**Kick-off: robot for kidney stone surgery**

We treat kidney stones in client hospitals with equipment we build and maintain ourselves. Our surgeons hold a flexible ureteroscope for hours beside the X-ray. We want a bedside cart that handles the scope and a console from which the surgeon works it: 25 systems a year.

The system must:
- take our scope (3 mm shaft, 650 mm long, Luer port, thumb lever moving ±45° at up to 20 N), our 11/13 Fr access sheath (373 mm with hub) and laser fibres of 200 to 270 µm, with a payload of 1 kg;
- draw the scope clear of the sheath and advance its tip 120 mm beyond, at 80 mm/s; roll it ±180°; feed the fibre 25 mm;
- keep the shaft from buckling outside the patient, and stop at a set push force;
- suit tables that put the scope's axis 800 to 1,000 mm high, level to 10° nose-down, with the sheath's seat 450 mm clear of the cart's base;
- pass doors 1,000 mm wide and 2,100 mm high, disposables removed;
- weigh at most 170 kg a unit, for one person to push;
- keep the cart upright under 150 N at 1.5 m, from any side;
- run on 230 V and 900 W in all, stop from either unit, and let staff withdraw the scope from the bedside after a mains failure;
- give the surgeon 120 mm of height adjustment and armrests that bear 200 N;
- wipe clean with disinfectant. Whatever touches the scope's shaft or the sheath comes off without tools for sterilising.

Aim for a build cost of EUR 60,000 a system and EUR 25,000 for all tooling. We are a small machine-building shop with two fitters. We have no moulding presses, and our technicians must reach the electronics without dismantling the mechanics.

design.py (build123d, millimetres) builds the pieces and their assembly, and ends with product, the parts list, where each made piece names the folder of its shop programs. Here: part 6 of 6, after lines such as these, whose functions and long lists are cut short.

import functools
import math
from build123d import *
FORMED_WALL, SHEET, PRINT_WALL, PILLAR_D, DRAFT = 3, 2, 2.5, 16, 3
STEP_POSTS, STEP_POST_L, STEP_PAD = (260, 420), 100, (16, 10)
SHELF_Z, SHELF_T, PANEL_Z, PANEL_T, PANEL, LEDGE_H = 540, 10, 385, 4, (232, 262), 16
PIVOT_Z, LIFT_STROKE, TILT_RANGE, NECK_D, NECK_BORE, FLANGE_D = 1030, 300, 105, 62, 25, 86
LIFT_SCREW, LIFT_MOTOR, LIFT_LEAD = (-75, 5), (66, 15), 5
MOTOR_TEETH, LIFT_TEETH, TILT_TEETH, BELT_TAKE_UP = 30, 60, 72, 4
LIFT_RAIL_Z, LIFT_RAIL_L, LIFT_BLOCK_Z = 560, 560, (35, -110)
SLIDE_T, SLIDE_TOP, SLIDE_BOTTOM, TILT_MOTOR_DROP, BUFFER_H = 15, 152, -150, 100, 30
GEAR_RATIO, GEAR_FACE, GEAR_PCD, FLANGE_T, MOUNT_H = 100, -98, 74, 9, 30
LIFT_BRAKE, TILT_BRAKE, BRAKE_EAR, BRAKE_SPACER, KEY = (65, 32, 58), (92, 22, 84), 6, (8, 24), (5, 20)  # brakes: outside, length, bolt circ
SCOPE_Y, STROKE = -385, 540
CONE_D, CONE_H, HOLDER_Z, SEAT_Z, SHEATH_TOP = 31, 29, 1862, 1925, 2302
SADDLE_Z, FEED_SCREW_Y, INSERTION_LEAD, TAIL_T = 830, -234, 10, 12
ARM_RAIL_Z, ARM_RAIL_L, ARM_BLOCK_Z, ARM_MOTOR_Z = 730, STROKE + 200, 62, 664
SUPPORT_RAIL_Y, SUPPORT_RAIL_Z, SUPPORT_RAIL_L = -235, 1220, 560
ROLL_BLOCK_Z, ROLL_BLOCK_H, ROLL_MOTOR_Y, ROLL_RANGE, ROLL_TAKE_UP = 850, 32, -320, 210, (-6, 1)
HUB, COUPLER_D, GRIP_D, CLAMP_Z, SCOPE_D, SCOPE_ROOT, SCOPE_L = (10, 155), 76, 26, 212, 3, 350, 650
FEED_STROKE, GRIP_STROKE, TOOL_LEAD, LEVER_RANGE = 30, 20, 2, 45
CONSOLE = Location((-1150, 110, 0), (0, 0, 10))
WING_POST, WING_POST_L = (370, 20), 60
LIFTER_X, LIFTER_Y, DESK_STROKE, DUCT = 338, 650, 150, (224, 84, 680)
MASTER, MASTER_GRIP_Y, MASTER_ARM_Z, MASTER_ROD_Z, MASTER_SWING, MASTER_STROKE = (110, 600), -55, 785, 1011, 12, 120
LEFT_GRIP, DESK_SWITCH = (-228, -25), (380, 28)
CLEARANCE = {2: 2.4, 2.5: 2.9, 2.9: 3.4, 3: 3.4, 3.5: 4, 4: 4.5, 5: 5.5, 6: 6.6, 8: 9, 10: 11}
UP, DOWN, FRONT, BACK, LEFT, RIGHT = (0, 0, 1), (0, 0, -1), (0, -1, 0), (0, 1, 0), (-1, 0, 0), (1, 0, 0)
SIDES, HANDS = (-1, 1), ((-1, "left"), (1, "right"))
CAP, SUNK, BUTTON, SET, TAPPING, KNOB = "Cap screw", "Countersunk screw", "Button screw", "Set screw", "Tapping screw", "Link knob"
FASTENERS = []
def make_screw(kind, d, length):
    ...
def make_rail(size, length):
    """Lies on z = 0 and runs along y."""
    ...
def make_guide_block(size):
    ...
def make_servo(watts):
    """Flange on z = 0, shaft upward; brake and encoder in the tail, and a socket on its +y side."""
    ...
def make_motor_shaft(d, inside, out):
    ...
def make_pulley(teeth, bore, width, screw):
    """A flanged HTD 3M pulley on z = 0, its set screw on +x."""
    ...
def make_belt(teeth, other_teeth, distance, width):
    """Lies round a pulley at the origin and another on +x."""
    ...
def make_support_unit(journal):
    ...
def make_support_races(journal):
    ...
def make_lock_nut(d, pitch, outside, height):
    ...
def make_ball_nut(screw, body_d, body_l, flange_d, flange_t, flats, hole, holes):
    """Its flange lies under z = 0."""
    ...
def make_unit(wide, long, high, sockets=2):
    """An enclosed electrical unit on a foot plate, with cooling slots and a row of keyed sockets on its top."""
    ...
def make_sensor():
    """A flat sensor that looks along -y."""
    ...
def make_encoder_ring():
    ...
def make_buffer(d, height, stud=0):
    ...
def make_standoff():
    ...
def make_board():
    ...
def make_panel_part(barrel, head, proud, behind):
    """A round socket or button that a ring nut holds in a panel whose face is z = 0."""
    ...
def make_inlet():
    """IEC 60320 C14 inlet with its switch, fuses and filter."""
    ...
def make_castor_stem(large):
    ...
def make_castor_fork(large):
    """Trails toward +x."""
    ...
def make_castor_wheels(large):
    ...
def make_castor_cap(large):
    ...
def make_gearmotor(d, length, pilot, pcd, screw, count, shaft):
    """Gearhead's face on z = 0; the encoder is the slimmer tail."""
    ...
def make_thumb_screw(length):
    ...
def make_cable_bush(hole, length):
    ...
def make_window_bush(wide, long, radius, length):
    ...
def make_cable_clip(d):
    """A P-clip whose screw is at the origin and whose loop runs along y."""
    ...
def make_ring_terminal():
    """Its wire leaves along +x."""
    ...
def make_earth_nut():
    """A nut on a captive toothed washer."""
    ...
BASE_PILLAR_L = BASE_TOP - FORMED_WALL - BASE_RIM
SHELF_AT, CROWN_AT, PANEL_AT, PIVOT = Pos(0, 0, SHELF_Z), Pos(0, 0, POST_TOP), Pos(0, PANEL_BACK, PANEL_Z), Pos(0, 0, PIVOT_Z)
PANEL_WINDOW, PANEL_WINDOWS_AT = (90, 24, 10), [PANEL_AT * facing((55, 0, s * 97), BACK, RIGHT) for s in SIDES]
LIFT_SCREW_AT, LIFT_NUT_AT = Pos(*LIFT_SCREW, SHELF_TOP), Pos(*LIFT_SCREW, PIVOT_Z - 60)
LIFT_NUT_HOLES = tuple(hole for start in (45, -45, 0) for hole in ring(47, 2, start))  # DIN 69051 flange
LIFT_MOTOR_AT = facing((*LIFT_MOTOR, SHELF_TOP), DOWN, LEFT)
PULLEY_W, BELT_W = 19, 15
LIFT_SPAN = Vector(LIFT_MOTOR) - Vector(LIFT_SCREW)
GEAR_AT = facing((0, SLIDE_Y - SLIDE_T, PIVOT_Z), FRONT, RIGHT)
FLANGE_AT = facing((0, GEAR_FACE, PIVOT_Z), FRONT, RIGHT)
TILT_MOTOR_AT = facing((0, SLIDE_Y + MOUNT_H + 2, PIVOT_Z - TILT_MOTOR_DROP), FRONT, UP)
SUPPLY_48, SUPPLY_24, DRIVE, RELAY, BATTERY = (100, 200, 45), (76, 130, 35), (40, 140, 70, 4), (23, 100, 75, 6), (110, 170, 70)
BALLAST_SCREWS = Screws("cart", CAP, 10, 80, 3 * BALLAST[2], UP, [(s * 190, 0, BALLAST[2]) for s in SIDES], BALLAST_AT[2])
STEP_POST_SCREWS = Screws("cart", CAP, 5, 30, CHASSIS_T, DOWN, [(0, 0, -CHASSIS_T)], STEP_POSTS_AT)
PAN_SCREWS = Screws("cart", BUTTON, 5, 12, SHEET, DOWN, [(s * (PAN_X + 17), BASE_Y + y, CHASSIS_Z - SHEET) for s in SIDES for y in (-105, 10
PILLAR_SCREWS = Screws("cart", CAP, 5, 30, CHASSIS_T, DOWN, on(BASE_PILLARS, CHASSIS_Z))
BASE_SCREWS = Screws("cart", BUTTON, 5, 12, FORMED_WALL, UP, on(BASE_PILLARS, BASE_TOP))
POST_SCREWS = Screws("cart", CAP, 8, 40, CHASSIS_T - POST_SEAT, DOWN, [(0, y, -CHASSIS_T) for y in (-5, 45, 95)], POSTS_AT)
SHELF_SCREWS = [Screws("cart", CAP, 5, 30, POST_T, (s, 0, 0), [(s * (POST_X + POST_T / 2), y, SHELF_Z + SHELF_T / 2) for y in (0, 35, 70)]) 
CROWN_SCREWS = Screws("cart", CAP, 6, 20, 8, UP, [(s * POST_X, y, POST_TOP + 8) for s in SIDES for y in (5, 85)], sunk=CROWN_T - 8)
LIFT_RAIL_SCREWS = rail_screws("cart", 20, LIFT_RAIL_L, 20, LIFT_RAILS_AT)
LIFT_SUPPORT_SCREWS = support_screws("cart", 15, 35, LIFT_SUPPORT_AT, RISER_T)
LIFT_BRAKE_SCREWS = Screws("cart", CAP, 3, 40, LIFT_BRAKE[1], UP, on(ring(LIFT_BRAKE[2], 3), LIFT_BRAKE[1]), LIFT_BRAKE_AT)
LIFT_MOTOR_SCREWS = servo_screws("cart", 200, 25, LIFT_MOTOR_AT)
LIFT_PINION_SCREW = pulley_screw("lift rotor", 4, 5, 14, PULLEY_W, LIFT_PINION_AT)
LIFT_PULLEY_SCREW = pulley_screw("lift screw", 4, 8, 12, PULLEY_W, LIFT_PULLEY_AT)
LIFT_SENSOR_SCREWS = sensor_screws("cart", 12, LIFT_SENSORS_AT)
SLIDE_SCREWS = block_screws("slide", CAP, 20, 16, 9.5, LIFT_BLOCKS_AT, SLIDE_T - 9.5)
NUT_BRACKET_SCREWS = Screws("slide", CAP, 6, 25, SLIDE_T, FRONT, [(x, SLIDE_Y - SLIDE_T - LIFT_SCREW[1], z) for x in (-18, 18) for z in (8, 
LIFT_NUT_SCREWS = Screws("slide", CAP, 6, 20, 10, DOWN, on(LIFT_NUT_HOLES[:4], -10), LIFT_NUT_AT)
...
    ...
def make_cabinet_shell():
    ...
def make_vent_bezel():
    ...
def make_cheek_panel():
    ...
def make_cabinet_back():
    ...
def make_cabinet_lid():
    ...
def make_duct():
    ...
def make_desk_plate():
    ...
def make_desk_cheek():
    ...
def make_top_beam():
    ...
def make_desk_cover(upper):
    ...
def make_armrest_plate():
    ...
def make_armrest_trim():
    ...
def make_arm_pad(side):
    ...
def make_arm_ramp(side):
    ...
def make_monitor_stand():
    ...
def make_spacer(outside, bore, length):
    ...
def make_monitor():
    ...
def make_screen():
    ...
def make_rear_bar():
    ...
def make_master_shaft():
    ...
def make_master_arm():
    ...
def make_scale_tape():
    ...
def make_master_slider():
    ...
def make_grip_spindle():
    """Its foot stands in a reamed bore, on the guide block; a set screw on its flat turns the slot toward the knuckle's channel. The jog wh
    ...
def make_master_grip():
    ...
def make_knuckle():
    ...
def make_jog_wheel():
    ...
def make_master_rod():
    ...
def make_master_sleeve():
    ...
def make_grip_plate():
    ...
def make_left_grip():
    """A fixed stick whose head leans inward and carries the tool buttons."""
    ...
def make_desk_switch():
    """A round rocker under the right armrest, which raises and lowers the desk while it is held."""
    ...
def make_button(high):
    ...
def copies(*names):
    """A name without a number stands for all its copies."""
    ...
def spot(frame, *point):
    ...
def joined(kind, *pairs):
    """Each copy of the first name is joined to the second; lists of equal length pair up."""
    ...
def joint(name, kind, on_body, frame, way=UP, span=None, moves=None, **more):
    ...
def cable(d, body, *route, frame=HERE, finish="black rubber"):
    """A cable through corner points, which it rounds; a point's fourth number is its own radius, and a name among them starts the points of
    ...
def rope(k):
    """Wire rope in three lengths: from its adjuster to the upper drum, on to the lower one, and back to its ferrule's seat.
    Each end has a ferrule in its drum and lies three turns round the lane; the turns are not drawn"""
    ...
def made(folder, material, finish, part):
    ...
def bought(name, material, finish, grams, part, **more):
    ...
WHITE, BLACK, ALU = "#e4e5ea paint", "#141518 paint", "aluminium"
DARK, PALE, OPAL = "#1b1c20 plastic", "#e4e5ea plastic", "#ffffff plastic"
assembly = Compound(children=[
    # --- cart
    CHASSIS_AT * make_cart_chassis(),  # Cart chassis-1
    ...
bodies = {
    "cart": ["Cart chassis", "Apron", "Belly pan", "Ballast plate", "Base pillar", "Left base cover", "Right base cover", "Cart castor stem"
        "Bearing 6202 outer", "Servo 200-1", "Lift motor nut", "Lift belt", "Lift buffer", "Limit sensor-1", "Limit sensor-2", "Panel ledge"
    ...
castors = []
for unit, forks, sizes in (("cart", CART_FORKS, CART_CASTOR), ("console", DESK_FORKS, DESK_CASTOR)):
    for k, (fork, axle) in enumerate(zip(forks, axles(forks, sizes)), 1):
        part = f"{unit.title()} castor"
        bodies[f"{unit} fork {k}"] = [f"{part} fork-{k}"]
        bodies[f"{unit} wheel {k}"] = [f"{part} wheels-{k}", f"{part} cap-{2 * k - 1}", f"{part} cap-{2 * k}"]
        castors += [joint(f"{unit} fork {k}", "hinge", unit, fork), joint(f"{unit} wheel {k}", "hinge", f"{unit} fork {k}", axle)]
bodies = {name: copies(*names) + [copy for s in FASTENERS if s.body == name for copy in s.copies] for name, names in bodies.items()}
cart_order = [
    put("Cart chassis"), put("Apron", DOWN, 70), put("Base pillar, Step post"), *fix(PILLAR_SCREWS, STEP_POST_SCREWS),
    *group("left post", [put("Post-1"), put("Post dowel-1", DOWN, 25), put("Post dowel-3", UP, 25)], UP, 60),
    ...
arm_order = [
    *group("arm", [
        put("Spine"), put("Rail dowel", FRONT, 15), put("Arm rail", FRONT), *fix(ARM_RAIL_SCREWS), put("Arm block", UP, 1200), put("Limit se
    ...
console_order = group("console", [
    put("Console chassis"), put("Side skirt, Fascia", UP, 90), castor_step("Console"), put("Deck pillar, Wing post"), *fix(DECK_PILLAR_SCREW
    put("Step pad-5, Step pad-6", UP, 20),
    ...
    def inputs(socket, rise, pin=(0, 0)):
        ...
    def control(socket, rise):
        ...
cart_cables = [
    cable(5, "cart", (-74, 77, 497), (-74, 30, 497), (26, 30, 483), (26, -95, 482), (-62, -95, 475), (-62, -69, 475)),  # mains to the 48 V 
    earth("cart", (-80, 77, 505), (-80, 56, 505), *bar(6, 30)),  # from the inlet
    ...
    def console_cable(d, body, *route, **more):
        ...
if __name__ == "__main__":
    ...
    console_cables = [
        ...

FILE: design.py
        console_cable(4, "console", *inputs("computer", 31), (175, 600, 600), (175, 520, 600), (150, 440, 530), (3, 440, 495), (3, 459, 495)),  # input board to the computer
        console_cable(4, "console", (190, 741, 310), (190, 690, 310), *inputs("link", 71)[::-1]),  # link to the cart: fieldbus, its common and the stop lines
        console_cable(5, "console", (60, 741, 310), (60, 700, 310), (215, 680, 520), (215, 600, 640), (215, 500, 640), (170, 470, 400), (150, 444, 305), (5, 424, 305), (5, 459, 305)),  # video to the computer
        console_cable(3, "console", (156, 98, 19), (156, 130, 19), (156, 130, 40), (124, 126, 60), (124, 200, 60), (124, 200, 120), (125, 680, 120), (125, 680, 310), (125, 741, 310)),  # laser pedal to the laser's socket
        console_cable(4, "console", (-190, 606, 453), (-190, 645, 453), *control("supply", 44)[::-1], finish="red plastic"),  # 24 V to the column controller
        console_cable(3, "console", *inputs("columns", 66), *control("bus", 44)[::-1]),  # its bus
        console_cable(3, "console", *control("switch", 52), (52, 660, 480), "desk", (52, 680, 600), (52, 680, 830), (360, 520, 830), (360, 290, 842.5), (360, 200, 842.5),
                      (DESK_SWITCH[0], 90, 840), (DESK_SWITCH[0], DESK_SWITCH[1] + 17, 840)),  # desk switch
        console_cable(3, "console", *control("stop", 36), (-48, 660, 490), "desk", (-48, 660, 600), (-48, 660, 876), (-356, 524, 885),
                      *[spot(CONSOLE.inverse() * DESK_STOP_AT, 4, 0, z) for z in (-62, -34)], finish="yellow plastic"),  # the stop button's third contact
        *[console_cable(3, "console", *inputs("stop", 91 + 2 * s, (0, 2 * s)), (-56 + 2 * s, 668, 490), "desk", (-56 + 2 * s, 668, 600), (-56 + 2 * s, 668, 880), (-360, 530, 890 + 2 * s),
                        *[spot(CONSOLE.inverse() * DESK_STOP_AT, 0, 2 * s, z) for z in (-62, -34)], finish="yellow plastic") for s in SIDES],  # stop button, two channels
        *[console_cable(1.2, "console", (s * 85, 559, 590 + pin), (s * 85, 580, 590 + pin), (183 + 5 * s + pin, 590, 560), *inputs(f"{side} fan", 21, (pin, 0))[::-1], finish=colour)
          for s, side in HANDS for pin, colour in ((-1.25, "red plastic"), (1.25, "black plastic"))],  # fans
        *[console_cable(4, "console", (s * 300, LIFTER_Y, 200), (s * 250, LIFTER_Y, 200), *control(side, 44)[::-1]) for s, side in HANDS],  # lifting columns, motor and Hall sensors
        *[console_cable(3, "console", (x, y, 19), (x, 130, 19), (x, 130, 40), (lane, 126, 60), (lane, 200, 60), (lane, 200, 120), (lane, 660, 120), (lane, 660, 440), *inputs(socket, 31)[::-1])
          for x, y, lane, socket in ((-160, 119, 104, "clutch"), (150, 98, 114, "laser pedal"))],  # pedals
        console_cable(6, "console", (0, 459, 305), (0, 430, 305), (-150, 444, 305), (-170, 470, 400), (-170, 500, 625), (-170, 590, 625), (-170, 680, 500), (0, 680, 480), "desk", (0, 680, 600), (0, 668, 900), (0, 668, 1230),
                      (0, 560, 1260), (0, 505, 1230)),  # video and supply to the monitor
        console_cable(4, "console", *inputs("master", 111), (40, 680, 470), "desk", (40, 680, 600), (40, 680, 1040), (110, 660, 1068), (110, 632, 1068)),  # yaw read head and hand control
        console_cable(2, "desk", (40, 680, 830), (80, 600, 830), "master arm", (110, 540, 815), (110, 150, 815), "master slider", (110, 20, 838), (110, -23, 838)),  # on to the twist read head
        console_cable(2, "master slider", (110, -23, 838), (110, -5, 838), (74, -5, 800), (74, -55, 800), (78, -55, 800)),  # and the slide's
        console_cable(3, "console", *inputs("left grip", 101), (-40, 670, 460), "desk", (-40, 680, 600), (-40, 680, 830), (-360, 520, 830), (-360, 290, 842.5), (-360, 200, 842.5), (-360, 30, 815),
                      (*LEFT_GRIP, 815), *[spot(CONSOLE.inverse() * LEFT_GRIP_AT, *p) for p in ((10, 8, 143), (4, 9, 166), (4, -2, 166))]),  # left grip
        *[cable(1, "desk", *route, frame=LEFT_GRIP_AT) for route in (
            [(7, -2, 168), (7, 4, 168), (22, 4, 173), (22, -2, 173)], [(7, -2, 164), (7, 4, 164), (9, 3, 125), (8, 1, 101), (18, 1, 101)],
            [(20, -2, 171), (20, 5, 171), (13, 6, 150), (10, 3, 125), (9, 0.8, 99.5), (18, 0.8, 99.5)])],  # from button to button and trigger
        *[cable(0.6, "master slider", (x, 22, 0.6), (x, 5.3, 0.6), (x, 5.3, GRIP_L + 2.5), (x, 9, GRIP_L + 2.5), (10.5, 14 - 2 * x, GRIP_L + 2.5), (10.5, 14 - 2 * x, GRIP_L + 14), frame=SPINDLE_AT)
          for x in (-0.35, 0.35)],  # on to the jog wheel
    ]

    product = {
        "name": "Zamenix kidney stone surgical robot system",
        "yearly": 25,
        "pieces": {
            "Cart chassis": made("cart_chassis", "mild steel S235", BLACK, make_cart_chassis()),
            "Apron": made("apron", "mild steel S235", BLACK, make_apron()),
            "Belly pan": made("belly_pan", "mild steel S235", BLACK, make_belly_pan()),
            "Ballast plate": made("ballast_plate", "mild steel S235", BLACK, make_ballast()),
            "Base pillar": made("base_pillar", "aluminium 6061-T6", ALU, make_pillar(BASE_PILLAR_L)),
            "Step post": made("step_post", "aluminium 6061-T6", ALU, make_pillar(STEP_POST_L)),
            "Step pad": bought("rubber buffer 16 x 10, M5", "rubber", "black rubber", 4, make_buffer(*STEP_PAD, 5)),
            "Left base cover": made("left_base_cover", "ABS V0", WHITE, make_base_cover(-1)),
            "Right base cover": made("right_base_cover", "ABS V0", WHITE, make_base_cover(1)),
            "Cart castor stem": bought("twin-wheel castor 85 with M12 stem and total lock", "steel", "chrome", 60, make_castor_stem(False)),
            "Cart castor fork": bought("twin-wheel castor 85 with M12 stem and total lock", "PA6", DARK, 130, make_castor_fork(False)),
            "Cart castor wheels": bought("twin-wheel castor 85 with M12 stem and total lock", "PA6", DARK, 210, make_castor_wheels(False)),
            "Cart castor cap": bought("twin-wheel castor 85 with M12 stem and total lock", "PA6", PALE, 12, make_castor_cap(False)),
            "Post": made("post", "aluminium 6061-T6", ALU, make_post()),
            "Post dowel": {"bought": "ISO2338 6x20"},
            "Shelf": made("shelf", "aluminium 6061-T6", ALU, make_shelf()),
            "Crown plate": made("crown_plate", "aluminium 6061-T6", ALU, make_crown_plate()),
            "Lift rail": bought("profile rail guide size 20 x 560, two blocks", "steel", "steel", 1240, make_rail(20, LIFT_RAIL_L)),
            "Lift block": bought("profile rail guide size 20 x 560, two blocks", "steel", "steel", 300, make_guide_block(20)),
            "Lift screw": bought("ball screw 20 x 5, ends machined", "steel", "steel", 1600, make_lift_screw()),
            "Lift nut": bought("ball screw 20 x 5, ends machined", "steel", "steel", 340, make_ball_nut(20, 36, 41, 58, 10, 44, CLEARANCE[6], LIFT_NUT_HOLES)),
            "Lift support": bought("fixed bearing unit FK15", "steel", "blackened steel", 380, make_support_unit(15)),
            "Lift support races": bought("fixed bearing unit FK15", "steel", "steel", 60, make_support_races(15)),
            "Lift lock nut": bought("lock nut M15 x 1", "steel", "blackened steel", 11, make_lock_nut(15, 1, 23, 6.5)),
            "Support riser": made("support_riser", "aluminium 6061-T6", ALU, make_riser()),
            "Lift brake": bought("spring-applied brake 24 V 11 W 2 N m with encoder, keyed bore 15", "steel", "blackened steel", 520, make_lift_brake()),
            "Lift brake hub": bought("spring-applied brake 24 V 11 W 2 N m with encoder, keyed bore 15", "steel", "steel", 65, make_lift_brake_hub()),
            "Brake key": bought("parallel key DIN 6885 A 5 x 5 x 20", "steel", "steel", 3.7, make_key()),
            "Bearing 6202 outer": {"bought": "BEARING 6202"},
            "Bearing 6202 inner": {"bought": "BEARING 6202"},
            "Servo 200": bought("servo motor 48 V 200 W 0.64 N m with power-off brake and absolute encoder", "aluminium", DARK, 1300, make_servo(200)),
            "Servo 200 rotor": bought("servo motor 48 V 200 W 0.64 N m with power-off brake and absolute encoder", "steel", "steel", 70, make_motor_shaft(14, 30, 30)),
            "Motor pulley": bought("timing pulley HTD 3M, 30 teeth, bore 14", "aluminium", ALU, 23, make_pulley(MOTOR_TEETH, 14, PULLEY_W, 4)),
            "Lift motor nut": {"bought": "ISO7040 M5"},
            "Lift pulley": bought("timing pulley HTD 3M, 60 teeth, bore 12", "aluminium", ALU, 122, make_pulley(LIFT_TEETH, 12, PULLEY_W, 4)),
            "Lift belt": bought("timing belt HTD 420-3M-15", "rubber", "black rubber", 10, make_belt(LIFT_TEETH, MOTOR_TEETH, LIFT_SPAN.length, BELT_W)),
            "Lift buffer": bought("rubber buffer 20 x 30, M6", "rubber", "black rubber", 14, make_buffer(20, BUFFER_H, 6)),
            "Limit sensor": bought("inductive limit sensor 24 V, range 2.5 mm", "PBT", DARK, 4, make_sensor()),
            "Lift slide": made("lift_slide", "aluminium 6061-T6", ALU, make_lift_slide()),
            "Nut bracket": made("nut_bracket", "aluminium 6061-T6", ALU, make_nut_bracket()),
            "Tilt motor mount": made("tilt_motor_mount", "aluminium 6061-T6", ALU, make_motor_mount()),
            "Tilt gear case": bought("strain wave gear size 25, 100:1, hollow, with crossed-roller bearing, seal and guard tube", "steel", "blackened steel", 950, make_gear_case()),
            "Tilt gear output": bought("strain wave gear size 25, 100:1, hollow, with crossed-roller bearing, seal and guard tube", "steel", "steel", 460, make_gear_output()),
            "Wave generator": bought("strain wave gear size 25, 100:1, hollow, with crossed-roller bearing, seal and guard tube", "steel", "steel", 230, make_wave_generator()),
            "Tilt pulley": bought("timing pulley HTD 3M, 72 teeth, bore 38", "aluminium", ALU, 128, make_pulley(TILT_TEETH, 38, PULLEY_W, 4)),
            "Tilt belt": bought("timing belt HTD 357-3M-15", "rubber", "black rubber", 8, make_belt(MOTOR_TEETH, TILT_TEETH, TILT_MOTOR_DROP, BELT_W)),
            "Tilt brake": bought("hollow spring-applied brake 24 V 10 W 1.5 N m with encoder, bore 38", "steel", "blackened steel", 420, make_tilt_brake()),
            "Tilt brake hub": bought("hollow spring-applied brake 24 V 10 W 1.5 N m with encoder, bore 38", "steel", "steel", 110, make_tilt_brake_hub()),
            "Brake spacer": bought("spacer 8 x 4.3 x 24", "steel", "zinc steel", 6.7, make_spacer(BRAKE_SPACER[0], 4.3, BRAKE_SPACER[1])),
            "Tilt hub": made("tilt_hub", "aluminium 6061-T6", ALU, make_tilt_hub()),
            "Panel ledge": made("panel_ledge", "aluminium 5052-H32", ALU, make_panel_ledge()),
            "Electronics panel": made("electronics_panel", "aluminium 5052-H32", ALU, make_electronics_panel()),
            "Panel bush": bought("cable bush for a 90 x 24 window", "rubber EPDM", "black rubber", 3, make_window_bush(*PANEL_WINDOW, PANEL_T)),
            "Left cable clip": bought("P-clip 10", "PA6", DARK, 0.8, make_cable_clip(10)),
            "Right cable clip": bought("P-clip 7", "PA6", DARK, 0.6, make_cable_clip(7)),
            "Supply 48 V": bought("medical power supply 100-240 V to 48 V 600 W with battery charger and change-over", "aluminium", ALU, 1100, make_unit(*SUPPLY_48)),
            "Supply 24 V": bought("medical DC converter 48 V to 24 V 240 W", "aluminium", ALU, 450, make_unit(*SUPPLY_24)),
            "Servo drive": bought("servo drive 48 V 20 A peak, RS-485, safe torque off, two brake outputs, two encoder inputs", "aluminium", DARK, 550, make_unit(*DRIVE)),
            "Safety relay": bought("safety relay 24 V 6 A, two two-channel inputs, four two-channel outputs", "PC", "yellow plastic", 210, make_unit(*RELAY)),
            "Backup battery": bought("LiFePO4 battery pack 48 V 3 Ah with 10 A fuse, protection and thermistor", "ABS", DARK, 1700, make_unit(*BATTERY)),
            "Power board": made("power_board", "FR4", "green", make_board()),
            "Standoff": bought("hex standoff M3 x 8, male-female", "brass", "brass", 1.6, make_standoff()),
            "Lower column cover": made("lower_column_cover", "aluminium 5052-H32", WHITE, make_column_cover("lower")),
            "Middle column cover": made("middle_column_cover", "aluminium 5052-H32", WHITE, make_column_cover("middle")),
            "Upper column cover": made("upper_column_cover", "aluminium 5052-H32", WHITE, make_column_cover("upper")),
            "Column door": made("column_door", "aluminium 5052-H32", WHITE, make_column_door()),
            "Column back": made("column_back", "aluminium 5052-H32", WHITE, make_column_back()),
            "Light strip": made("light_strip", "acrylic", OPAL, make_light_strip()),
            "LED bar": bought("LED bar 24 V 3 W", "aluminium", PALE, 14, make_led_bar()),
            "Slot seal": bought("soft sealing lip, silicone", "silicone", PALE, 70, make_slot_seal(), flexible=True),
            "Top band": made("top_band", "ABS V0", BLACK, make_top_band()),
            "Top cap": made("top_cap", "ABS V0", BLACK, make_top_cap()),
            "Top light": made("top_light", "acrylic", OPAL, make_top_light()),
            "Handle bracket": made("handle_bracket", "aluminium 6061-T6", BLACK, make_handle_bracket()),
            "Push handle": made("push_handle", "aluminium 6061-T6", BLACK, make_push_handle()),
            "Mains inlet": bought("mains inlet IEC C14 250 V 10 A with switch, two T 10 A fuses and filter", "PA6", DARK, 70, make_inlet()),
            "Link socket": bought("keyed panel socket, 12 poles", "PA6", DARK, 20, make_panel_part(22, 14, 8, 24)),
            "Stop button": bought("emergency stop button, three break contacts, 24 V", "PA6", "#c0281e plastic", 45, make_panel_part(22, 38, 28, 34)),
            "Release button": bought("guarded push button 22 mm, 24 V 2 A", "PA6", "#e0b020 plastic", 30, make_panel_part(22, 20, 12, 34)),
            "Keypad": bought("self-adhesive keypad 24 V, seven keys, RS-485", "PC", "#5d6470 plastic", 30, make_keypad()),
            "Video socket": bought("isolated panel socket for HD-SDI video, 22 mm", "PA6", DARK, 25, make_panel_part(22, 14, 12, 24)),
            "Laser socket": bought("keyed panel socket, 4 poles", "PA6", DARK, 18, make_panel_part(22, 16, 8, 24)),
            "Earth bar": bought("earth bar, seven spring clamps 2.5 mm2", "brass", "brass", 55, make_earth_bar()),
            "Ring nut": bought("ring nut M22 x 1", "PA6", DARK, 1.5, make_lock_nut(22, 1, 29, 5)),
            "Inlet nut": {"bought": "CLINCH M3"},
            "Earth stud": {"bought": "STUD M4x8"},
            "Earth terminal": bought("ring terminal M4, 2.5 mm2", "copper", "steel", 0.8, make_ring_terminal()),
            "Earth nut": bought("nut M4 with a captive toothed washer", "steel", "zinc steel", 1, make_earth_nut()),
            "Spine": made("spine", "aluminium 6061-T6", WHITE, make_spine()),
            "Left arm cheek": made("left_arm_cheek", "aluminium 6061-T6", ALU, make_arm_cheek(-1)),
            "Right arm cheek": made("right_arm_cheek", "aluminium 6061-T6", ALU, make_arm_cheek(1)),
            "Arm rail": bought("profile rail guide size 15 x 740, two blocks", "steel", "steel", 1070, make_rail(15, ARM_RAIL_L)),
            "Arm block": bought("profile rail guide size 15 x 740, two blocks", "steel", "steel", 180, make_guide_block(15)),
            "Rail dowel": {"bought": "ISO2338 4x8"},
            "Motor stand": made("motor_stand", "aluminium 6061-T6", ALU, make_screw_stand("motor")),
            "Thrust stand": made("thrust_stand", "aluminium 6061-T6", ALU, make_screw_stand("thrust")),
            "Tail stand": made("tail_stand", "aluminium 6061-T6", ALU, make_screw_stand("tail")),
            "Servo 100": bought("servo motor 48 V 100 W 0.32 N m with power-off brake and absolute encoder", "aluminium", DARK, 620, make_servo(100)),
            "Servo 100 rotor": bought("servo motor 48 V 100 W 0.32 N m with power-off brake and absolute encoder", "steel", "steel", 21, make_motor_shaft(8, 30, 25)),
            "Coupling": bought("bellows coupling 19 x 26, bores 8 and 6", "aluminium", ALU, 15, make_coupling()),
            "Insertion screw": bought("ball screw 12 x 10, ends machined", "steel", "steel", 665, make_insertion_screw()),
            "Insertion nut": bought("ball screw 12 x 10, ends machined", "steel", "steel", 130, make_ball_nut(12, 24, 30, 42, 8, 30, CLEARANCE[4], ARM_NUT_HOLES)),
            "Arm support": bought("fixed bearing unit FK8", "steel", "blackened steel", 125, make_support_unit(8)),
            "Arm support races": bought("fixed bearing unit FK8", "steel", "steel", 11, make_support_races(8)),
            "Arm lock nut": bought("lock nut M8 x 1", "steel", "blackened steel", 3, make_lock_nut(8, 1, 12.6, 6.5)),
            "Screw drag": bought("friction drag 0.05 N m, adjustable, with hub of bore 6", "aluminium", ALU, 20, make_screw_drag()),
            "Drag hub": bought("friction drag 0.05 N m, adjustable, with hub of bore 6", "steel", "steel", 17, make_drag_hub()),
            "Bearing 608 outer": {"bought": "BEARING 608"},
            "Bearing 608 inner": {"bought": "BEARING 608"},
            "Arm buffer": bought("self-adhesive rubber buffer 8 x 9.5", "rubber", "black rubber", 0.5, make_buffer(8, ARM_BUFFER_H)),
            "Saddle": made("saddle", "aluminium 6061-T6", ALU, make_saddle()),
            "Rope lug": made("rope_lug", "aluminium 6061-T6", ALU, make_rope_lug()),
            "Rope adjuster": bought("hollow cable adjuster M3 x 8", "brass", "brass", 0.7, make_rope_adjuster()),
            "Harness guard": made("harness_guard", "aluminium 5052-H32", ALU, make_harness_guard("lower")),
            "Upper harness guard": made("upper_harness_guard", "aluminium 5052-H32", ALU, make_harness_guard("upper")),
            "Neck duct": made("neck_duct", "PA12", PALE, make_neck_duct()),
            "Stepped drum": made("stepped_drum", "aluminium 6061-T6", ALU, make_drum()),
            "Drum stand": made("drum_stand", "aluminium 6061-T6", ALU, make_drum_stand()),
            "Bearing 688 outer": {"bought": "BEARING 688"},
            "Bearing 688 inner": {"bought": "BEARING 688"},
            "Support rail": bought("miniature rail guide size 9 x 560, four short blocks", "steel", "steel", 210, make_rail(9, SUPPORT_RAIL_L)),
            "Support block": bought("miniature rail guide size 9 x 560, four short blocks", "steel", "steel", 12, make_guide_block(9)),
            "Support slider": made("support_slider", "aluminium 6061-T6", ALU, make_support_slider()),
            "Holder anchor": made("holder_anchor", "aluminium 6061-T6", ALU, make_holder_anchor()),
            "Arm cover": made("arm_cover", "aluminium 5052-H32", WHITE, make_arm_cover()),
            "Lip nut": {"bought": "CLINCH M3"},
            "Rear cap": made("rear_cap", "PA12", BLACK, make_arm_cap(False)),
            "Tip cap": made("tip_cap", "PA12", BLACK, make_arm_cap(True)),
            "Carriage lip": made("carriage_lip", "aluminium 5052-H32", WHITE, make_lip("carriage")),
            "Support lip": made("support_lip", "aluminium 5052-H32", WHITE, make_lip("support")),
            "Cap lip": made("cap_lip", "aluminium 5052-H32", BLACK, make_lip("cap")),
            "Carriage seal": bought("soft sealing lip 16 x 1, EPDM", "rubber EPDM", "black rubber", 15, make_arm_seal("carriage"), flexible=True),
            "Support seal": bought("soft sealing lip 12 x 1, EPDM", "rubber EPDM", "black rubber", 7, make_arm_seal("support"), flexible=True),
            "Cap seal": bought("soft sealing lip 12 x 1, EPDM, short", "rubber EPDM", "black rubber", 2, make_arm_seal("cap"), flexible=True),
            "First link": made("first_link", "PA12", WHITE, make_link(0)),
            "Second link": made("second_link", "PA12", WHITE, make_link(1)),
            "Third link": made("third_link", "PA12", WHITE, make_link(2)),
            "Fourth link": made("fourth_link", "PA12", WHITE, make_link(3)),
            "Sheath holder": made("sheath_holder", "PA12", WHITE, make_sheath_holder()),
            "Holder insert": {"bought": "INSERT M4x6"},
            "Thumb screw": bought("knurled thumb screw M4 x 16", "stainless steel", "steel", 7, make_thumb_screw(16)),
            "Access sheath": bought("ureteral access sheath 11/13 Fr x 360", "PA12", PALE, 9, make_sheath()),
            "Carriage plate": made("carriage_plate", "aluminium 6061-T6", ALU, make_carriage_plate()),
            "Harness bush": made("harness_bush", "PA12", PALE, make_harness_bush()),
            "Roll block": made("roll_block", "aluminium 6061-T6", ALU, make_roll_block()),
            "Roll spacer": made("roll_spacer", "aluminium 6061-T6", ALU, make_roll_spacer()),
            "Bearing 6805 outer": {"bought": "BEARING 6805"},
            "Bearing 6805 inner": {"bought": "BEARING 6805"},
            "Roll shaft": made("roll_shaft", "stainless steel 303", "steel", make_roll_shaft()),
            "Roll lock nut": bought("lock nut M25 x 1", "steel", "blackened steel", 21, make_lock_nut(25, 1, 34, 7)),
            "Encoder ring": bought("magnetic scale ring, absolute, bore 25", "steel", "chrome", 22, make_encoder_ring()),
            "Encoder head": bought("absolute magnetic read head 5 V", "PBT", DARK, 4, make_sensor()),
            "Roll motor": bought("brushless motor 24 V 40 W with 28:1 gearhead, 0.1 N m power-off brake and multi-turn absolute encoder", "steel", "steel", 430, make_gearmotor(*ROLL_MOTOR)),
            "Roll motor shaft": bought("brushless motor 24 V 40 W with 28:1 gearhead, 0.1 N m power-off brake and multi-turn absolute encoder", "steel", "steel", 6, make_motor_shaft(6, 10, 20)),
            "Roll motor plate": made("roll_motor_plate", "aluminium 6061-T6", ALU, make_roll_motor_plate()),
            "Roll pinion": bought("timing pulley HTD 3M, 24 teeth, bore 6", "aluminium", ALU, 12, make_pulley(24, 6, ROLL_PULLEY_W, 4)),
            "Roll pulley": bought("timing pulley HTD 3M, 72 teeth, bore 28", "aluminium", ALU, 105, make_pulley(72, 28, ROLL_PULLEY_W, 4)),
            "Roll belt": bought("timing belt HTD 282-3M-9", "rubber", "black rubber", 4, make_belt(72, 24, ROLL_SPAN, 9)),
            "Small drive": bought("brushless drive 24 V 5 A, RS-485, safe torque off, brake output", "aluminium", DARK, 70, make_unit(*SMALL_DRIVE)),
            "Tool board": made("tool_board", "FR4", "green", make_board()),
            "Carriage housing": made("carriage_housing", "PA12", WHITE, make_carriage_housing()),
            "Carriage lid": made("carriage_lid", "PA12", WHITE, make_carriage_lid()),
            "Force sensor": bought("three-axis force sensor 200 N with overload stops, hollow, 24 V", "aluminium", ALU, 62, make_force_sensor()),
            "V ring": bought("V-ring seal 45", "rubber NBR", "black rubber", 5, make_v_ring()),
            "Roll boss": made("roll_boss", "aluminium 6061-T6", WHITE, make_roll_boss()),
            "Head plate": made("head_plate", "aluminium 6061-T6", ALU, make_head_plate()),
            "Head shell": made("head_shell", "PA12", WHITE, make_head_shell()),
            "Head hood": made("head_hood", "PA12", WHITE, make_head_hood()),
            "Lever motor": bought("flat brushless motor 24 V 15 W with 100:1 gearhead and multi-turn absolute encoder", "steel", "steel", 150, make_gearmotor(*LEVER_MOTOR)),

            "Lever motor shaft": bought("flat brushless motor 24 V 15 W with 100:1 gearhead and multi-turn absolute encoder", "steel", "steel", 6, make_motor_shaft(6, 10, 19)),
            "Lever coupler": made("lever_coupler", "aluminium 6061-T6", WHITE, make_lever_fork()),
            "Scope coupler": made("scope_coupler", "acetal (POM)", PALE, make_scope_coupler()),
            "Scope clamp": made("scope_clamp", "acetal (POM)", PALE, make_scope_clamp()),
            "Ureteroscope": bought("flexible ureteroscope 3 x 650", "PC", PALE, 150, make_scope_handle()),
            "Scope shaft": bought("flexible ureteroscope 3 x 650", "TPU", DARK, 6, make_scope_shaft(), flexible=True),
            "Scope lever": bought("flexible ureteroscope 3 x 650", "PC", "#1c2f8a plastic", 1.3, make_scope_lever()),
            "Tool base": made("tool_base", "aluminium 6061-T6", WHITE, make_tool_base()),
            "Tool bush": bought("cable bush for a 9 mm hole", "rubber EPDM", "black rubber", 0.3, make_cable_bush(9, TOOL_BASE_T)),
            "Tool rail": bought("miniature rail guide size 7 x 100, two blocks", "steel", "steel", 22, make_rail(7, TOOL_RAIL_L)),
            "Tool block": bought("miniature rail guide size 7 x 100, two blocks", "steel", "steel", 10, make_guide_block(7)),
            "Feed motor stand": made("feed_motor_stand", "aluminium 6061-T6", ALU, make_tool_motor_stand(True)),
            "Grip motor stand": made("grip_motor_stand", "aluminium 6061-T6", ALU, make_tool_motor_stand(False)),
            "Tool motor": bought("DC motor 24 V 3 W, 16 mm, with 4.4:1 gearhead, encoder and lead screw 4 x 2", "steel", "steel", 38, make_gearmotor(*TOOL_MOTOR)),
            "Feed screw": bought("DC motor 24 V 3 W, 16 mm, with 4.4:1 gearhead, encoder and lead screw 4 x 2", "steel", "steel", 6, make_lead_screw(FEED_STROKE + 24)),
            "Grip screw": bought("DC motor 24 V 3 W, 16 mm, with 4.4:1 gearhead, encoder and lead screw 4 x 2", "steel", "steel", 5, make_lead_screw(GRIP_STROKE + 24)),
            "Lead nut": bought("DC motor 24 V 3 W, 16 mm, with 4.4:1 gearhead, encoder and lead screw 4 x 2", "acetal (POM)", DARK, 2.6, make_lead_nut()),
            "Screw collar": bought("DC motor 24 V 3 W, 16 mm, with 4.4:1 gearhead, encoder and lead screw 4 x 2", "steel", "steel", 0.6, make_screw_collar()),
            "Feed carriage": made("feed_carriage", "aluminium 6061-T6", WHITE, make_feed_carriage()),
            "Grip carriage": made("grip_carriage", "aluminium 6061-T6", WHITE, make_grip_carriage()),
            "Tool bracket": made("tool_bracket", "PA12", PALE, make_tool_bracket()),
            "Fibre holder": made("fibre_holder", "resin", PALE, make_fibre_holder()),
            "Fibre insert": {"bought": "INSERT M4x6"},
            "Fibre knob": bought("fluted thumb screw M4 x 8 with a soft tip", "PA6", PALE, 0.8, make_fibre_knob()),
            "Wire driver": made("wire_driver", "PA12", PALE, make_wire_driver()),
            "Capillary tube": bought("stainless capillary tube 1.1 x 0.2, 55 long", "stainless steel", "steel", 0.25, make_capillary()),
            "Guide post": made("guide_post", "PA12", PALE, make_guide_post()),
            "Guide hose": bought("PTFE hose 3 x 1.3 with a Luer plug", "PTFE", "clear", 1.3, make_guide_hose(), flexible=True),
            "Tool housing": made("tool_housing", "PA12", WHITE, make_tool_housing()),
            "Console chassis": made("console_chassis", "mild steel S235", BLACK, make_console_chassis()),
            "Side skirt": made("side_skirt", "mild steel S235", BLACK, make_side_skirt()),
            "Fascia": made("fascia", "mild steel S235", BLACK, make_fascia()),
            "Console castor stem": bought("twin-wheel castor 115 with M10 stem and total lock", "steel", "chrome", 120, make_castor_stem(True)),
            "Console castor fork": bought("twin-wheel castor 115 with M10 stem and total lock", "aluminium", "chrome", 420, make_castor_fork(True)),
            "Console castor wheels": bought("twin-wheel castor 115 with M10 stem and total lock", "PA6", DARK, 460, make_castor_wheels(True)),
            "Console castor cap": bought("twin-wheel castor 115 with M10 stem and total lock", "PA6", "#5d6470 plastic", 18, make_castor_cap(True)),
            "Deck pillar": made("deck_pillar", "aluminium 6061-T6", ALU, make_pillar(DECK_PILLAR_L)),
            "Wing post": made("wing_post", "aluminium 6061-T6", ALU, make_pillar(WING_POST_L)),
            "Wing cover": made("wing_cover", "ABS V0", WHITE, make_wing_cover()),
            "Pedal tray": made("pedal_tray", "mild steel S235", BLACK, make_pedal_tray()),
            "Tray gusset": made("tray_gusset", "mild steel S235", BLACK, make_tray_gusset()),
            "Pedal divider": made("pedal_divider", "mild steel S235", BLACK, make_pedal_divider()),
            "Clutch base": bought("foot switch 24 V, wide treadle, spring return", "aluminium", BLACK, 520, make_pedal_base(*CLUTCH)),
            "Clutch treadle": bought("foot switch 24 V, wide treadle, spring return", "aluminium", BLACK, 380, make_pedal_treadle(*CLUTCH)),
            "Laser pedal base": bought("two-pole foot switch 24 V, low treadle, spring return", "aluminium", BLACK, 320, make_pedal_base(*LASER_PEDAL)),
            "Laser pedal treadle": bought("two-pole foot switch 24 V, low treadle, spring return", "aluminium", BLACK, 170, make_pedal_treadle(*LASER_PEDAL)),
            "Lifting column": bought("lifting column, linear actuator with motor 24 V 60 W, 800 N, rated moment 300 N m, self-locking, Hall sensors and end switches", "aluminium", WHITE, 4200, make_lifter_tube()),
            "Lifting ram": bought("lifting column, linear actuator with motor 24 V 60 W, 800 N, rated moment 300 N m, self-locking, Hall sensors and end switches", "aluminium", WHITE, 1400, make_lifter_ram()),
            "Bulkhead": made("bulkhead", "aluminium 5052-H32", ALU, make_bulkhead()),
            "Computer": bought("medical computer 24 V 180 W with video capture and real-time controller", "aluminium", DARK, 4500, make_unit(*COMPUTER)),
            "Console supply": bought("medical power supply 100-240 V to 24 V 450 W", "aluminium", ALU, 850, make_unit(*CONSOLE_SUPPLY)),
            "Column controller": bought("synchronising controller for two lifting columns, 24 V 10 A, fused, RS-485, stop relay, obstacle sensing", "ABS", DARK, 300, make_unit(*COLUMN_CONTROL)),
            "Input board": made("input_board", "FR4", "green", make_board()),
            "Fan": bought("fan 24 V 2 W, 80 mm", "PBT", DARK, 85, make_fan()),
            "Fan nut": {"bought": "ISO4032 M4"},
            "Bulkhead nut": {"bought": "CLINCH M3"},
            "Lid nut": {"bought": "CLINCH M4"},
            "Bulkhead bush": bought("cable bush for an 80 x 90 window", "rubber EPDM", "black rubber", 3, make_window_bush(*BULKHEAD_WINDOW, SHEET)),
            "Cabinet shell": made("cabinet_shell", "ABS V0", WHITE, make_cabinet_shell()),
            "Vent bezel": made("vent_bezel", "aluminium 5052-H32", WHITE, make_vent_bezel()),
            "Shell boss": made("shell_boss", "ABS V0", PALE, make_pillar(SHELL_BOSS_L)),
            "Cabinet back": made("cabinet_back", "aluminium 5052-H32", WHITE, make_cabinet_back()),
            "Cabinet lid": made("cabinet_lid", "aluminium 5052-H32", WHITE, make_cabinet_lid()),
            "Cable duct": made("cable_duct", "PA12", WHITE, make_duct()),
            "Desk plate": made("desk_plate", "aluminium 6061-T6", BLACK, make_desk_plate()),
            "Desk cheek": made("desk_cheek", "aluminium 6061-T6", ALU, make_desk_cheek()),
            "Top beam": made("top_beam", "aluminium 6061-T6", ALU, make_top_beam()),
            "Desk tub": made("desk_tub", "ABS V0", BLACK, make_desk_cover(False)),
            "Cheek panel": made("cheek_panel", "aluminium 5052-H32", ALU, make_cheek_panel()),
            "Bridge": made("bridge", "ABS V0", WHITE, make_desk_cover(True)),
            "Armrest plate": made("armrest_plate", "aluminium 6061-T6", BLACK, make_armrest_plate()),
            "Armrest trim": made("armrest_trim", "ABS V0", BLACK, make_armrest_trim()),
            "Left arm pad": made("left_arm_pad", "foam", "#26272b rubber", make_arm_pad(-1)),
            "Right arm pad": made("right_arm_pad", "foam", "#26272b rubber", make_arm_pad(1)),
            "Left arm ramp": made("left_arm_ramp", "PA12", BLACK, make_arm_ramp(-1)),
            "Right arm ramp": made("right_arm_ramp", "PA12", BLACK, make_arm_ramp(1)),
            "Monitor stand": made("monitor_stand", "structural steel S355", WHITE, make_monitor_stand()),
            "Spacer": bought("spacer 12 x 6.4 x 3", "aluminium", ALU, 0.7, make_spacer(SPACER_D, 6.4, FORMED_WALL)),
            "Monitor": bought("surgical touch monitor 24 V 70 W, VESA 100", "ABS", PALE, 8000, make_monitor()),
            "Screen": bought("surgical touch monitor 24 V 70 W, VESA 100", "acrylic", "#07090b plastic", 1000, make_screen()),
            "Rear bar": made("rear_bar", "aluminium 6061-T6", BLACK, make_rear_bar()),
            "Master shaft": made("master_shaft", "aluminium 6061-T6", ALU, make_master_shaft()),
            "Bearing 6001 outer": {"bought": "BEARING 6001"},
            "Bearing 6001 inner": {"bought": "BEARING 6001"},
            "Master arm": made("master_arm", "aluminium 6061-T6", BLACK, make_master_arm()),
            "Yaw stop pin": {"bought": "ISO2338 10x24"},
            "Slide stop pin": {"bought": "ISO2338 4x20"},
            "Master rail": bought("miniature rail guide size 12 x 185, one block", "steel", "steel", 120, make_rail(12, MASTER_RAIL_L)),
            "Master block": bought("miniature rail guide size 12 x 185, one block", "steel", "steel", 54, make_guide_block(12)),
            "Scale tape": bought("magnetic scale tape, self-adhesive", "steel", "steel", 10, make_scale_tape()),
            "Master slider": made("master_slider", "aluminium 6061-T6", BLACK, make_master_slider()),
            "Grip spindle": made("grip_spindle", "stainless steel 420", "steel", make_grip_spindle()),
            "Bearing 6801 outer": {"bought": "BEARING 6801"},
            "Bearing 6801 inner": {"bought": "BEARING 6801"},
            "Master grip": made("master_grip", "aluminium 6061-T6", ALU, make_master_grip()),
            "Knuckle": made("knuckle", "PA12", WHITE, make_knuckle()),
            "Jog wheel": bought("jog wheel encoder 5 V with push switch", "ABS", PALE, 6, make_jog_wheel()),
            "Master rod": made("master_rod", "aluminium 6061-T6", ALU, make_master_rod()),
            "Master sleeve": made("master_sleeve", "acetal (POM)", PALE, make_master_sleeve()),
            "Sleeve stud": {"bought": "ROD M8x40"},
            "Grip plate": made("grip_plate", "aluminium 6061-T6", BLACK, make_grip_plate()),
            "Grip bush": bought("cable bush for an 11 mm hole", "rubber EPDM", "black rubber", 0.5, make_cable_bush(11, 6)),
            "Left grip": made("left_grip", "PA12", WHITE, make_left_grip()),
            "Tool button": bought("push button 12 mm, 24 V", "PC", "#b9bdc6 plastic", 2, make_button(6)),
            "Basket trigger": bought("proportional trigger switch 5 V", "PC", DARK, 4, make_button(22)),
            "Desk switch": bought("round rocker switch 24 V, spring return, self-adhesive foot", "PC", "#b9bdc6 plastic", 16, make_desk_switch()),
            "Link knob M3x10": bought("knurled thumb screw M3 x 10, autoclavable", "stainless steel", PALE, 2.5, make_screw(KNOB, 3, 10)),
            **{s.name: {"bought": s.standard} for s in FASTENERS if s.kind != KNOB},
        },
        "bodies": bodies,
        "joins": [
            *joined("weld", ("Apron", "Cart chassis"), ("Side skirt, Fascia", "Console chassis"), ("Tray gusset, Pedal divider", "Pedal tray")),  # MIG stitch welds
            *joined("press", ("Bearing 6202 inner, Lift support races", "Lift screw"), ("Post dowel", "Post"), ("Rail dowel", "Spine"),
                    ("Bearing 608 inner, Arm support races", "Insertion screw"), ("Bearing 6805 outer", "Roll block"), ("Bearing 6805 inner", "Roll shaft"), ("V ring", "Force sensor"),
                    ("Bearing 688 outer", "Left arm cheek, Drum stand-1, Left arm cheek, Drum stand-2"), ("Bearing 688 inner", "Stepped drum-1, Stepped drum-1, Stepped drum-2, Stepped drum-2"),
                    ("Bearing 6001 outer", "Desk plate, Top beam"), ("Bearing 6001 inner", "Master shaft"), ("Bearing 6801 outer", "Master grip"), ("Bearing 6801 inner", "Grip spindle"),
                    ("Yaw stop pin", "Desk plate"), ("Slide stop pin", "Master arm"), ("Lip nut", "Arm cover"), ("Bulkhead nut, Lid nut", "Bulkhead"),
                    ("Inlet nut", "Column door, Column door, Cabinet back, Cabinet back"),
                    ("Earth stud", "Column door, Lower column cover, Middle column cover, Upper column cover, Column back, Cabinet back, Bulkhead, Bulkhead"),
                    ("Tool bush, Grip bush", "Tool base, Grip plate"), ("Guide hose, Guide hose", "Guide post, Ureteroscope"), ("Panel bush", "Electronics panel"), ("Bulkhead bush", "Bulkhead")),
            *joined("press", ("Holder insert", "Sheath holder")),  # it is melted in
            *joined("glue", ("Light strip, Slot seal", "Middle column cover"), ("LED bar", "Light strip, Top band"), ("Top light, Top cap", "Top band"), ("Arm buffer", "Thrust stand, Tail stand"),
                    ("Encoder ring-2, Encoder ring-3", "Master shaft, Master grip"), ("Drag hub", "Insertion screw"), ("Scale tape", "Master arm"), ("Shell boss", "Cabinet shell"), ("Armrest trim", "Armrest plate"),
                    ("Left arm pad, Right arm pad, Left arm ramp, Right arm ramp", "Armrest trim"), ("Master rod, Jog wheel", "Knuckle"), ("Tool button, Basket trigger", "Left grip"),
                    ("Carriage lip, Support lip, Carriage seal, Support seal", "Arm cover"), ("Cap lip, Cap seal", "Tip cap"), ("Harness bush", "Carriage plate"), ("Keypad", "Column back"), ("Desk switch", "Armrest plate"),
                    ("Vent bezel", "Cabinet shell"), ("Cheek panel", "Desk tub"), ("Capillary tube-1", "Fibre holder"),
                    ("Fibre insert", "Fibre holder, Wire driver")),  # the holder's resin doesn't melt, so its knurled insert is bonded, and the driver's alike
            *joined("snap", ("Fibre holder", "Tool bracket")),
            *joined("clamp", ("Scope clamp", "Ureteroscope")),
        ],

        "joints": [
            joint("lift", "slide", "cart", PIVOT, UP, [-LIFT_STROKE, 0], "slide", after={"tilt": 90}),  # the controller lowers the arm only when it is tilted
            joint("tilt", "hinge", "slide", FLANGE_AT, DOWN, [0, TILT_RANGE], "arm"),
            joint("insertion", "slide", "arm", SADDLE_AT, UP, [0, STROKE], "carriage"),
            joint("roll", "hinge", "carriage", ROLL_AT, UP, [-ROLL_RANGE, ROLL_RANGE], "head"),  # the controller keeps this range, which the harness bears
            joint("deflection", "hinge", "head", LEVER_MOTOR_AT, UP, [-LEVER_RANGE, LEVER_RANGE], "lever"),
            joint("scope lever", "hinge", "head", LEVER_MOTOR_AT, UP, [-LEVER_RANGE, LEVER_RANGE]),
            joint("tool feed", "slide", "head", FEED_AT, BACK, [0, FEED_STROKE], "feed"),
            joint("basket grip", "slide", "feed", GRIP_AT, FRONT, [0, GRIP_STROKE], "grip"),
            joint("lift screw", "hinge", "cart", LIFT_SCREW_AT), joint("lift rotor", "hinge", "cart", LIFT_MOTOR_AT, DOWN),
            joint("wave generator", "hinge", "slide", GEAR_AT, DOWN), joint("tilt rotor", "hinge", "slide", TILT_MOTOR_AT, DOWN),
            joint("insertion screw", "hinge", "arm", ARM_SCREW_AT), joint("roll rotor", "hinge", "carriage", ROLL_MOTOR_AT),
            joint("feed screw", "hinge", "head", FEED_MOTOR_AT), joint("grip screw", "hinge", "feed", GRIP_MOTOR_AT),
            *[joint(f"drum {k + 1}", "hinge", "arm", place) for k, place in enumerate(DRUMS_AT)],
            *[joint(f"support {k + 1}", "slide", "arm", place, BACK, [0, STROKE * (4 - k) / 5]) for k, place in enumerate(SUPPORT_BLOCKS_AT)],
            joint("console", "slide", "cart", CONSOLE, BACK, [0, 400], loose=True),  # it is a unit of its own, and rolls anywhere on its castors
            joint("desk lift", "slide", "console", LIFTERS_AT[0], UP, [0, DESK_STROKE], "desk"),
            joint("master yaw", "hinge", "desk", MASTER_AT, UP, [-MASTER_SWING, MASTER_SWING], "master arm", holds_by="hand"),
            joint("master push", "slide", "master arm", MASTER_BLOCK_AT, BACK, [0, MASTER_STROKE], "master slider", holds_by="hand"),
            joint("master twist", "hinge", "master slider", SPINDLE_AT, moves="master grip"),
            # A foot presses each treadle, and the spring inside the bought switch lifts it again
            *[joint(name, "hinge", "console", PEDALS_AT[size] * Pos(0, 12, 9.9), LEFT, [0, 2.5], holds_by="hand") for name, size in (("clutch", CLUTCH), ("laser pedal", LASER_PEDAL))],
            *castors,
        ],
        "stops": [
            *[{"joint": "lift", "at": at, "between": ["Lift slide-1", f"Lift buffer-{k}"]} for k, at in ((1, -LIFT_STROKE), (2, 0))],
            *[{"joint": "insertion", "at": at, "between": [f"Arm block-{k}", f"Arm buffer-{k}"]} for k, at in ((1, 0), (2, STROKE))],
            {"joint": "basket grip", "at": GRIP_STROKE, "between": ["Lead nut-2", "Screw collar-1"]},
            {"joint": "tool feed", "at": FEED_STROKE, "between": ["Lead nut-1", "Screw collar-2"]},
            *[{"joint": "master yaw", "at": at, "between": ["Master arm-1", f"Yaw stop pin-{k}"]} for k, at in ((1, -MASTER_SWING), (2, MASTER_SWING))],
            *[{"joint": "master push", "at": at, "between": ["Master block-1", f"Slide stop pin-{k}"]} for k, at in ((1, 0), (2, MASTER_STROKE))],
        ],
        "couples": [
            {"follows": "lift screw", "drive": "lift", "ratio": -360 / LIFT_LEAD, "between": ["Lift screw-1", "Lift nut-1"], "unit": True},
            {"follows": "lift rotor", "drive": "lift screw", "between": ["Motor pulley-1", "Lift pulley-1"], "belt": "Lift belt-1"},
            {"follows": "wave generator", "drive": "tilt", "ratio": -GEAR_RATIO, "between": ["Wave generator-1", "Tilt gear output-1"], "unit": True},
            {"follows": "tilt rotor", "drive": "wave generator", "between": ["Motor pulley-2", "Tilt pulley-1"], "belt": "Tilt belt-1"},
            {"follows": "insertion screw", "drive": "insertion", "ratio": -360 / INSERTION_LEAD, "between": ["Insertion screw-1", "Insertion nut-1"], "unit": True},
            {"follows": "roll rotor", "drive": "roll", "between": ["Roll pinion-1", "Roll pulley-1"], "belt": "Roll belt-1"},
            *[{"follows": screw, "drive": drive, "ratio": -360 / TOOL_LEAD, "between": [f"{screw.capitalize()}-1", nut], "unit": True}
              for screw, drive, nut in (("feed screw", "tool feed", "Lead nut-1"), ("grip screw", "basket grip", "Lead nut-2"))],
            # The carriage's rope turns both drums, whose smaller lanes pull the supports. The ropes are wound on the lanes, and the ratios are those of their radii
            *[{"follows": f"drum {k}", "drive": "insertion", "ratio": -math.degrees(1 / ROPES[4][1]), "cable": True} for k in (1, 2)],
            *[{"follows": f"support {4 - k}", "drive": "drum 2", "ratio": -math.radians(ROPES[k][1]), "cable": True} for k in range(4)],
        ],
        "followers": [{"joint": "scope lever", "between": ["Scope lever-1", "Lever coupler-1"], "pushed": True}],
        "bends": [[seal, other] for seals, others in (("Slot seal", ["Tilt hub"]), ("Carriage seal", ["Saddle", "Harness bush", *BLADE_SCREWS.copies]), ("Support seal", ["Support slider"]),
                                                        ("Cap seal", ["Support slider-3", "Support slider-4"]))
                  for seal in copies(seals) for other in copies(*others)],
        "drives": [
            {"joint": "lift", "by": ["Servo 200-1", "Servo 200 rotor-1"], "rated": 1400, "peak": 4000, "speed": 25, "brake": True},  # 0.64 N m x 2 on a 5 mm lead
            {"joint": "tilt", "by": ["Servo 200-2", "Servo 200 rotor-2"], "rated": 67, "peak": 157, "speed": 10, "brake": True},  # 0.64 N m x 240, held to the gear's rating
            {"joint": "insertion", "by": ["Servo 100-1", "Servo 100 rotor-1"], "rated": 149, "peak": 469, "speed": 100, "brake": True},  # 0.32 N m on a 10 mm lead, less the drag's 31 N
            {"joint": "roll", "by": ["Roll motor-1", "Roll motor shaft-1"], "rated": 2.5, "peak": 6, "speed": 90, "brake": True},  # 0.045 N m x 28 x 3
            {"joint": "deflection", "by": ["Lever motor-1", "Lever motor shaft-1"], "rated": 1, "peak": 2, "speed": 90},  # 0.02 N m x 100
            {"joint": "tool feed", "by": ["Tool motor-1", "Feed screw-1"], "rated": 18, "peak": 40, "speed": 30},  # 0.004 N m x 4.4 on a 2 mm lead
            {"joint": "basket grip", "by": ["Tool motor-2", "Grip screw-1"], "rated": 18, "peak": 40, "speed": 20},
            {"joint": "desk lift", "by": ["Lifting column-1", "Lifting ram-1"], "rated": 1600, "peak": 2000, "speed": 20, "brake": True},
        ],
        "tools": [{"on": "Scope coupler-1", "at": spot(HEAD_AT, 0, 0, CLAMP_Z), "payload_kg": 1}],
        "carries": [{"on": ["Left arm pad-1", "Right arm pad-1"], "newtons": 200}],
        "cables": [*cart_cables, *console_cables, *[length for k in range(5) for length in rope(k)]],
        "order": cart_order + arm_order + console_order,
        "show": [
            {"move": {"desk lift": 60}, "seconds": 0.5},
            {"move": {"tilt": 90}, "seconds": 1},
            {"move": {"lift": -180}, "seconds": 0.8},
            {"move": {"insertion": STROKE - 10, "master push": 110}, "seconds": 1.4},
            {"move": {"roll": 150, "deflection": 40, "master twist": 150, "master yaw": 10}, "seconds": 1},
            {"move": {"roll": -60, "deflection": -30, "tool feed": 28, "master twist": -60, "master yaw": -8, "laser pedal": 2.5}, "seconds": 1},
            {"move": {"basket grip": 18, "laser pedal": 0}, "seconds": 0.5},
            {"move": {"insertion": 20, "roll": 0, "deflection": 0, "master push": 0, "master twist": 0, "master yaw": 0}, "seconds": 1.3},
        ],
        "spec": {"grams": 237000, "volts": 230, "watts": 900, "size": [None, None, SHEATH_TOP]},
    }
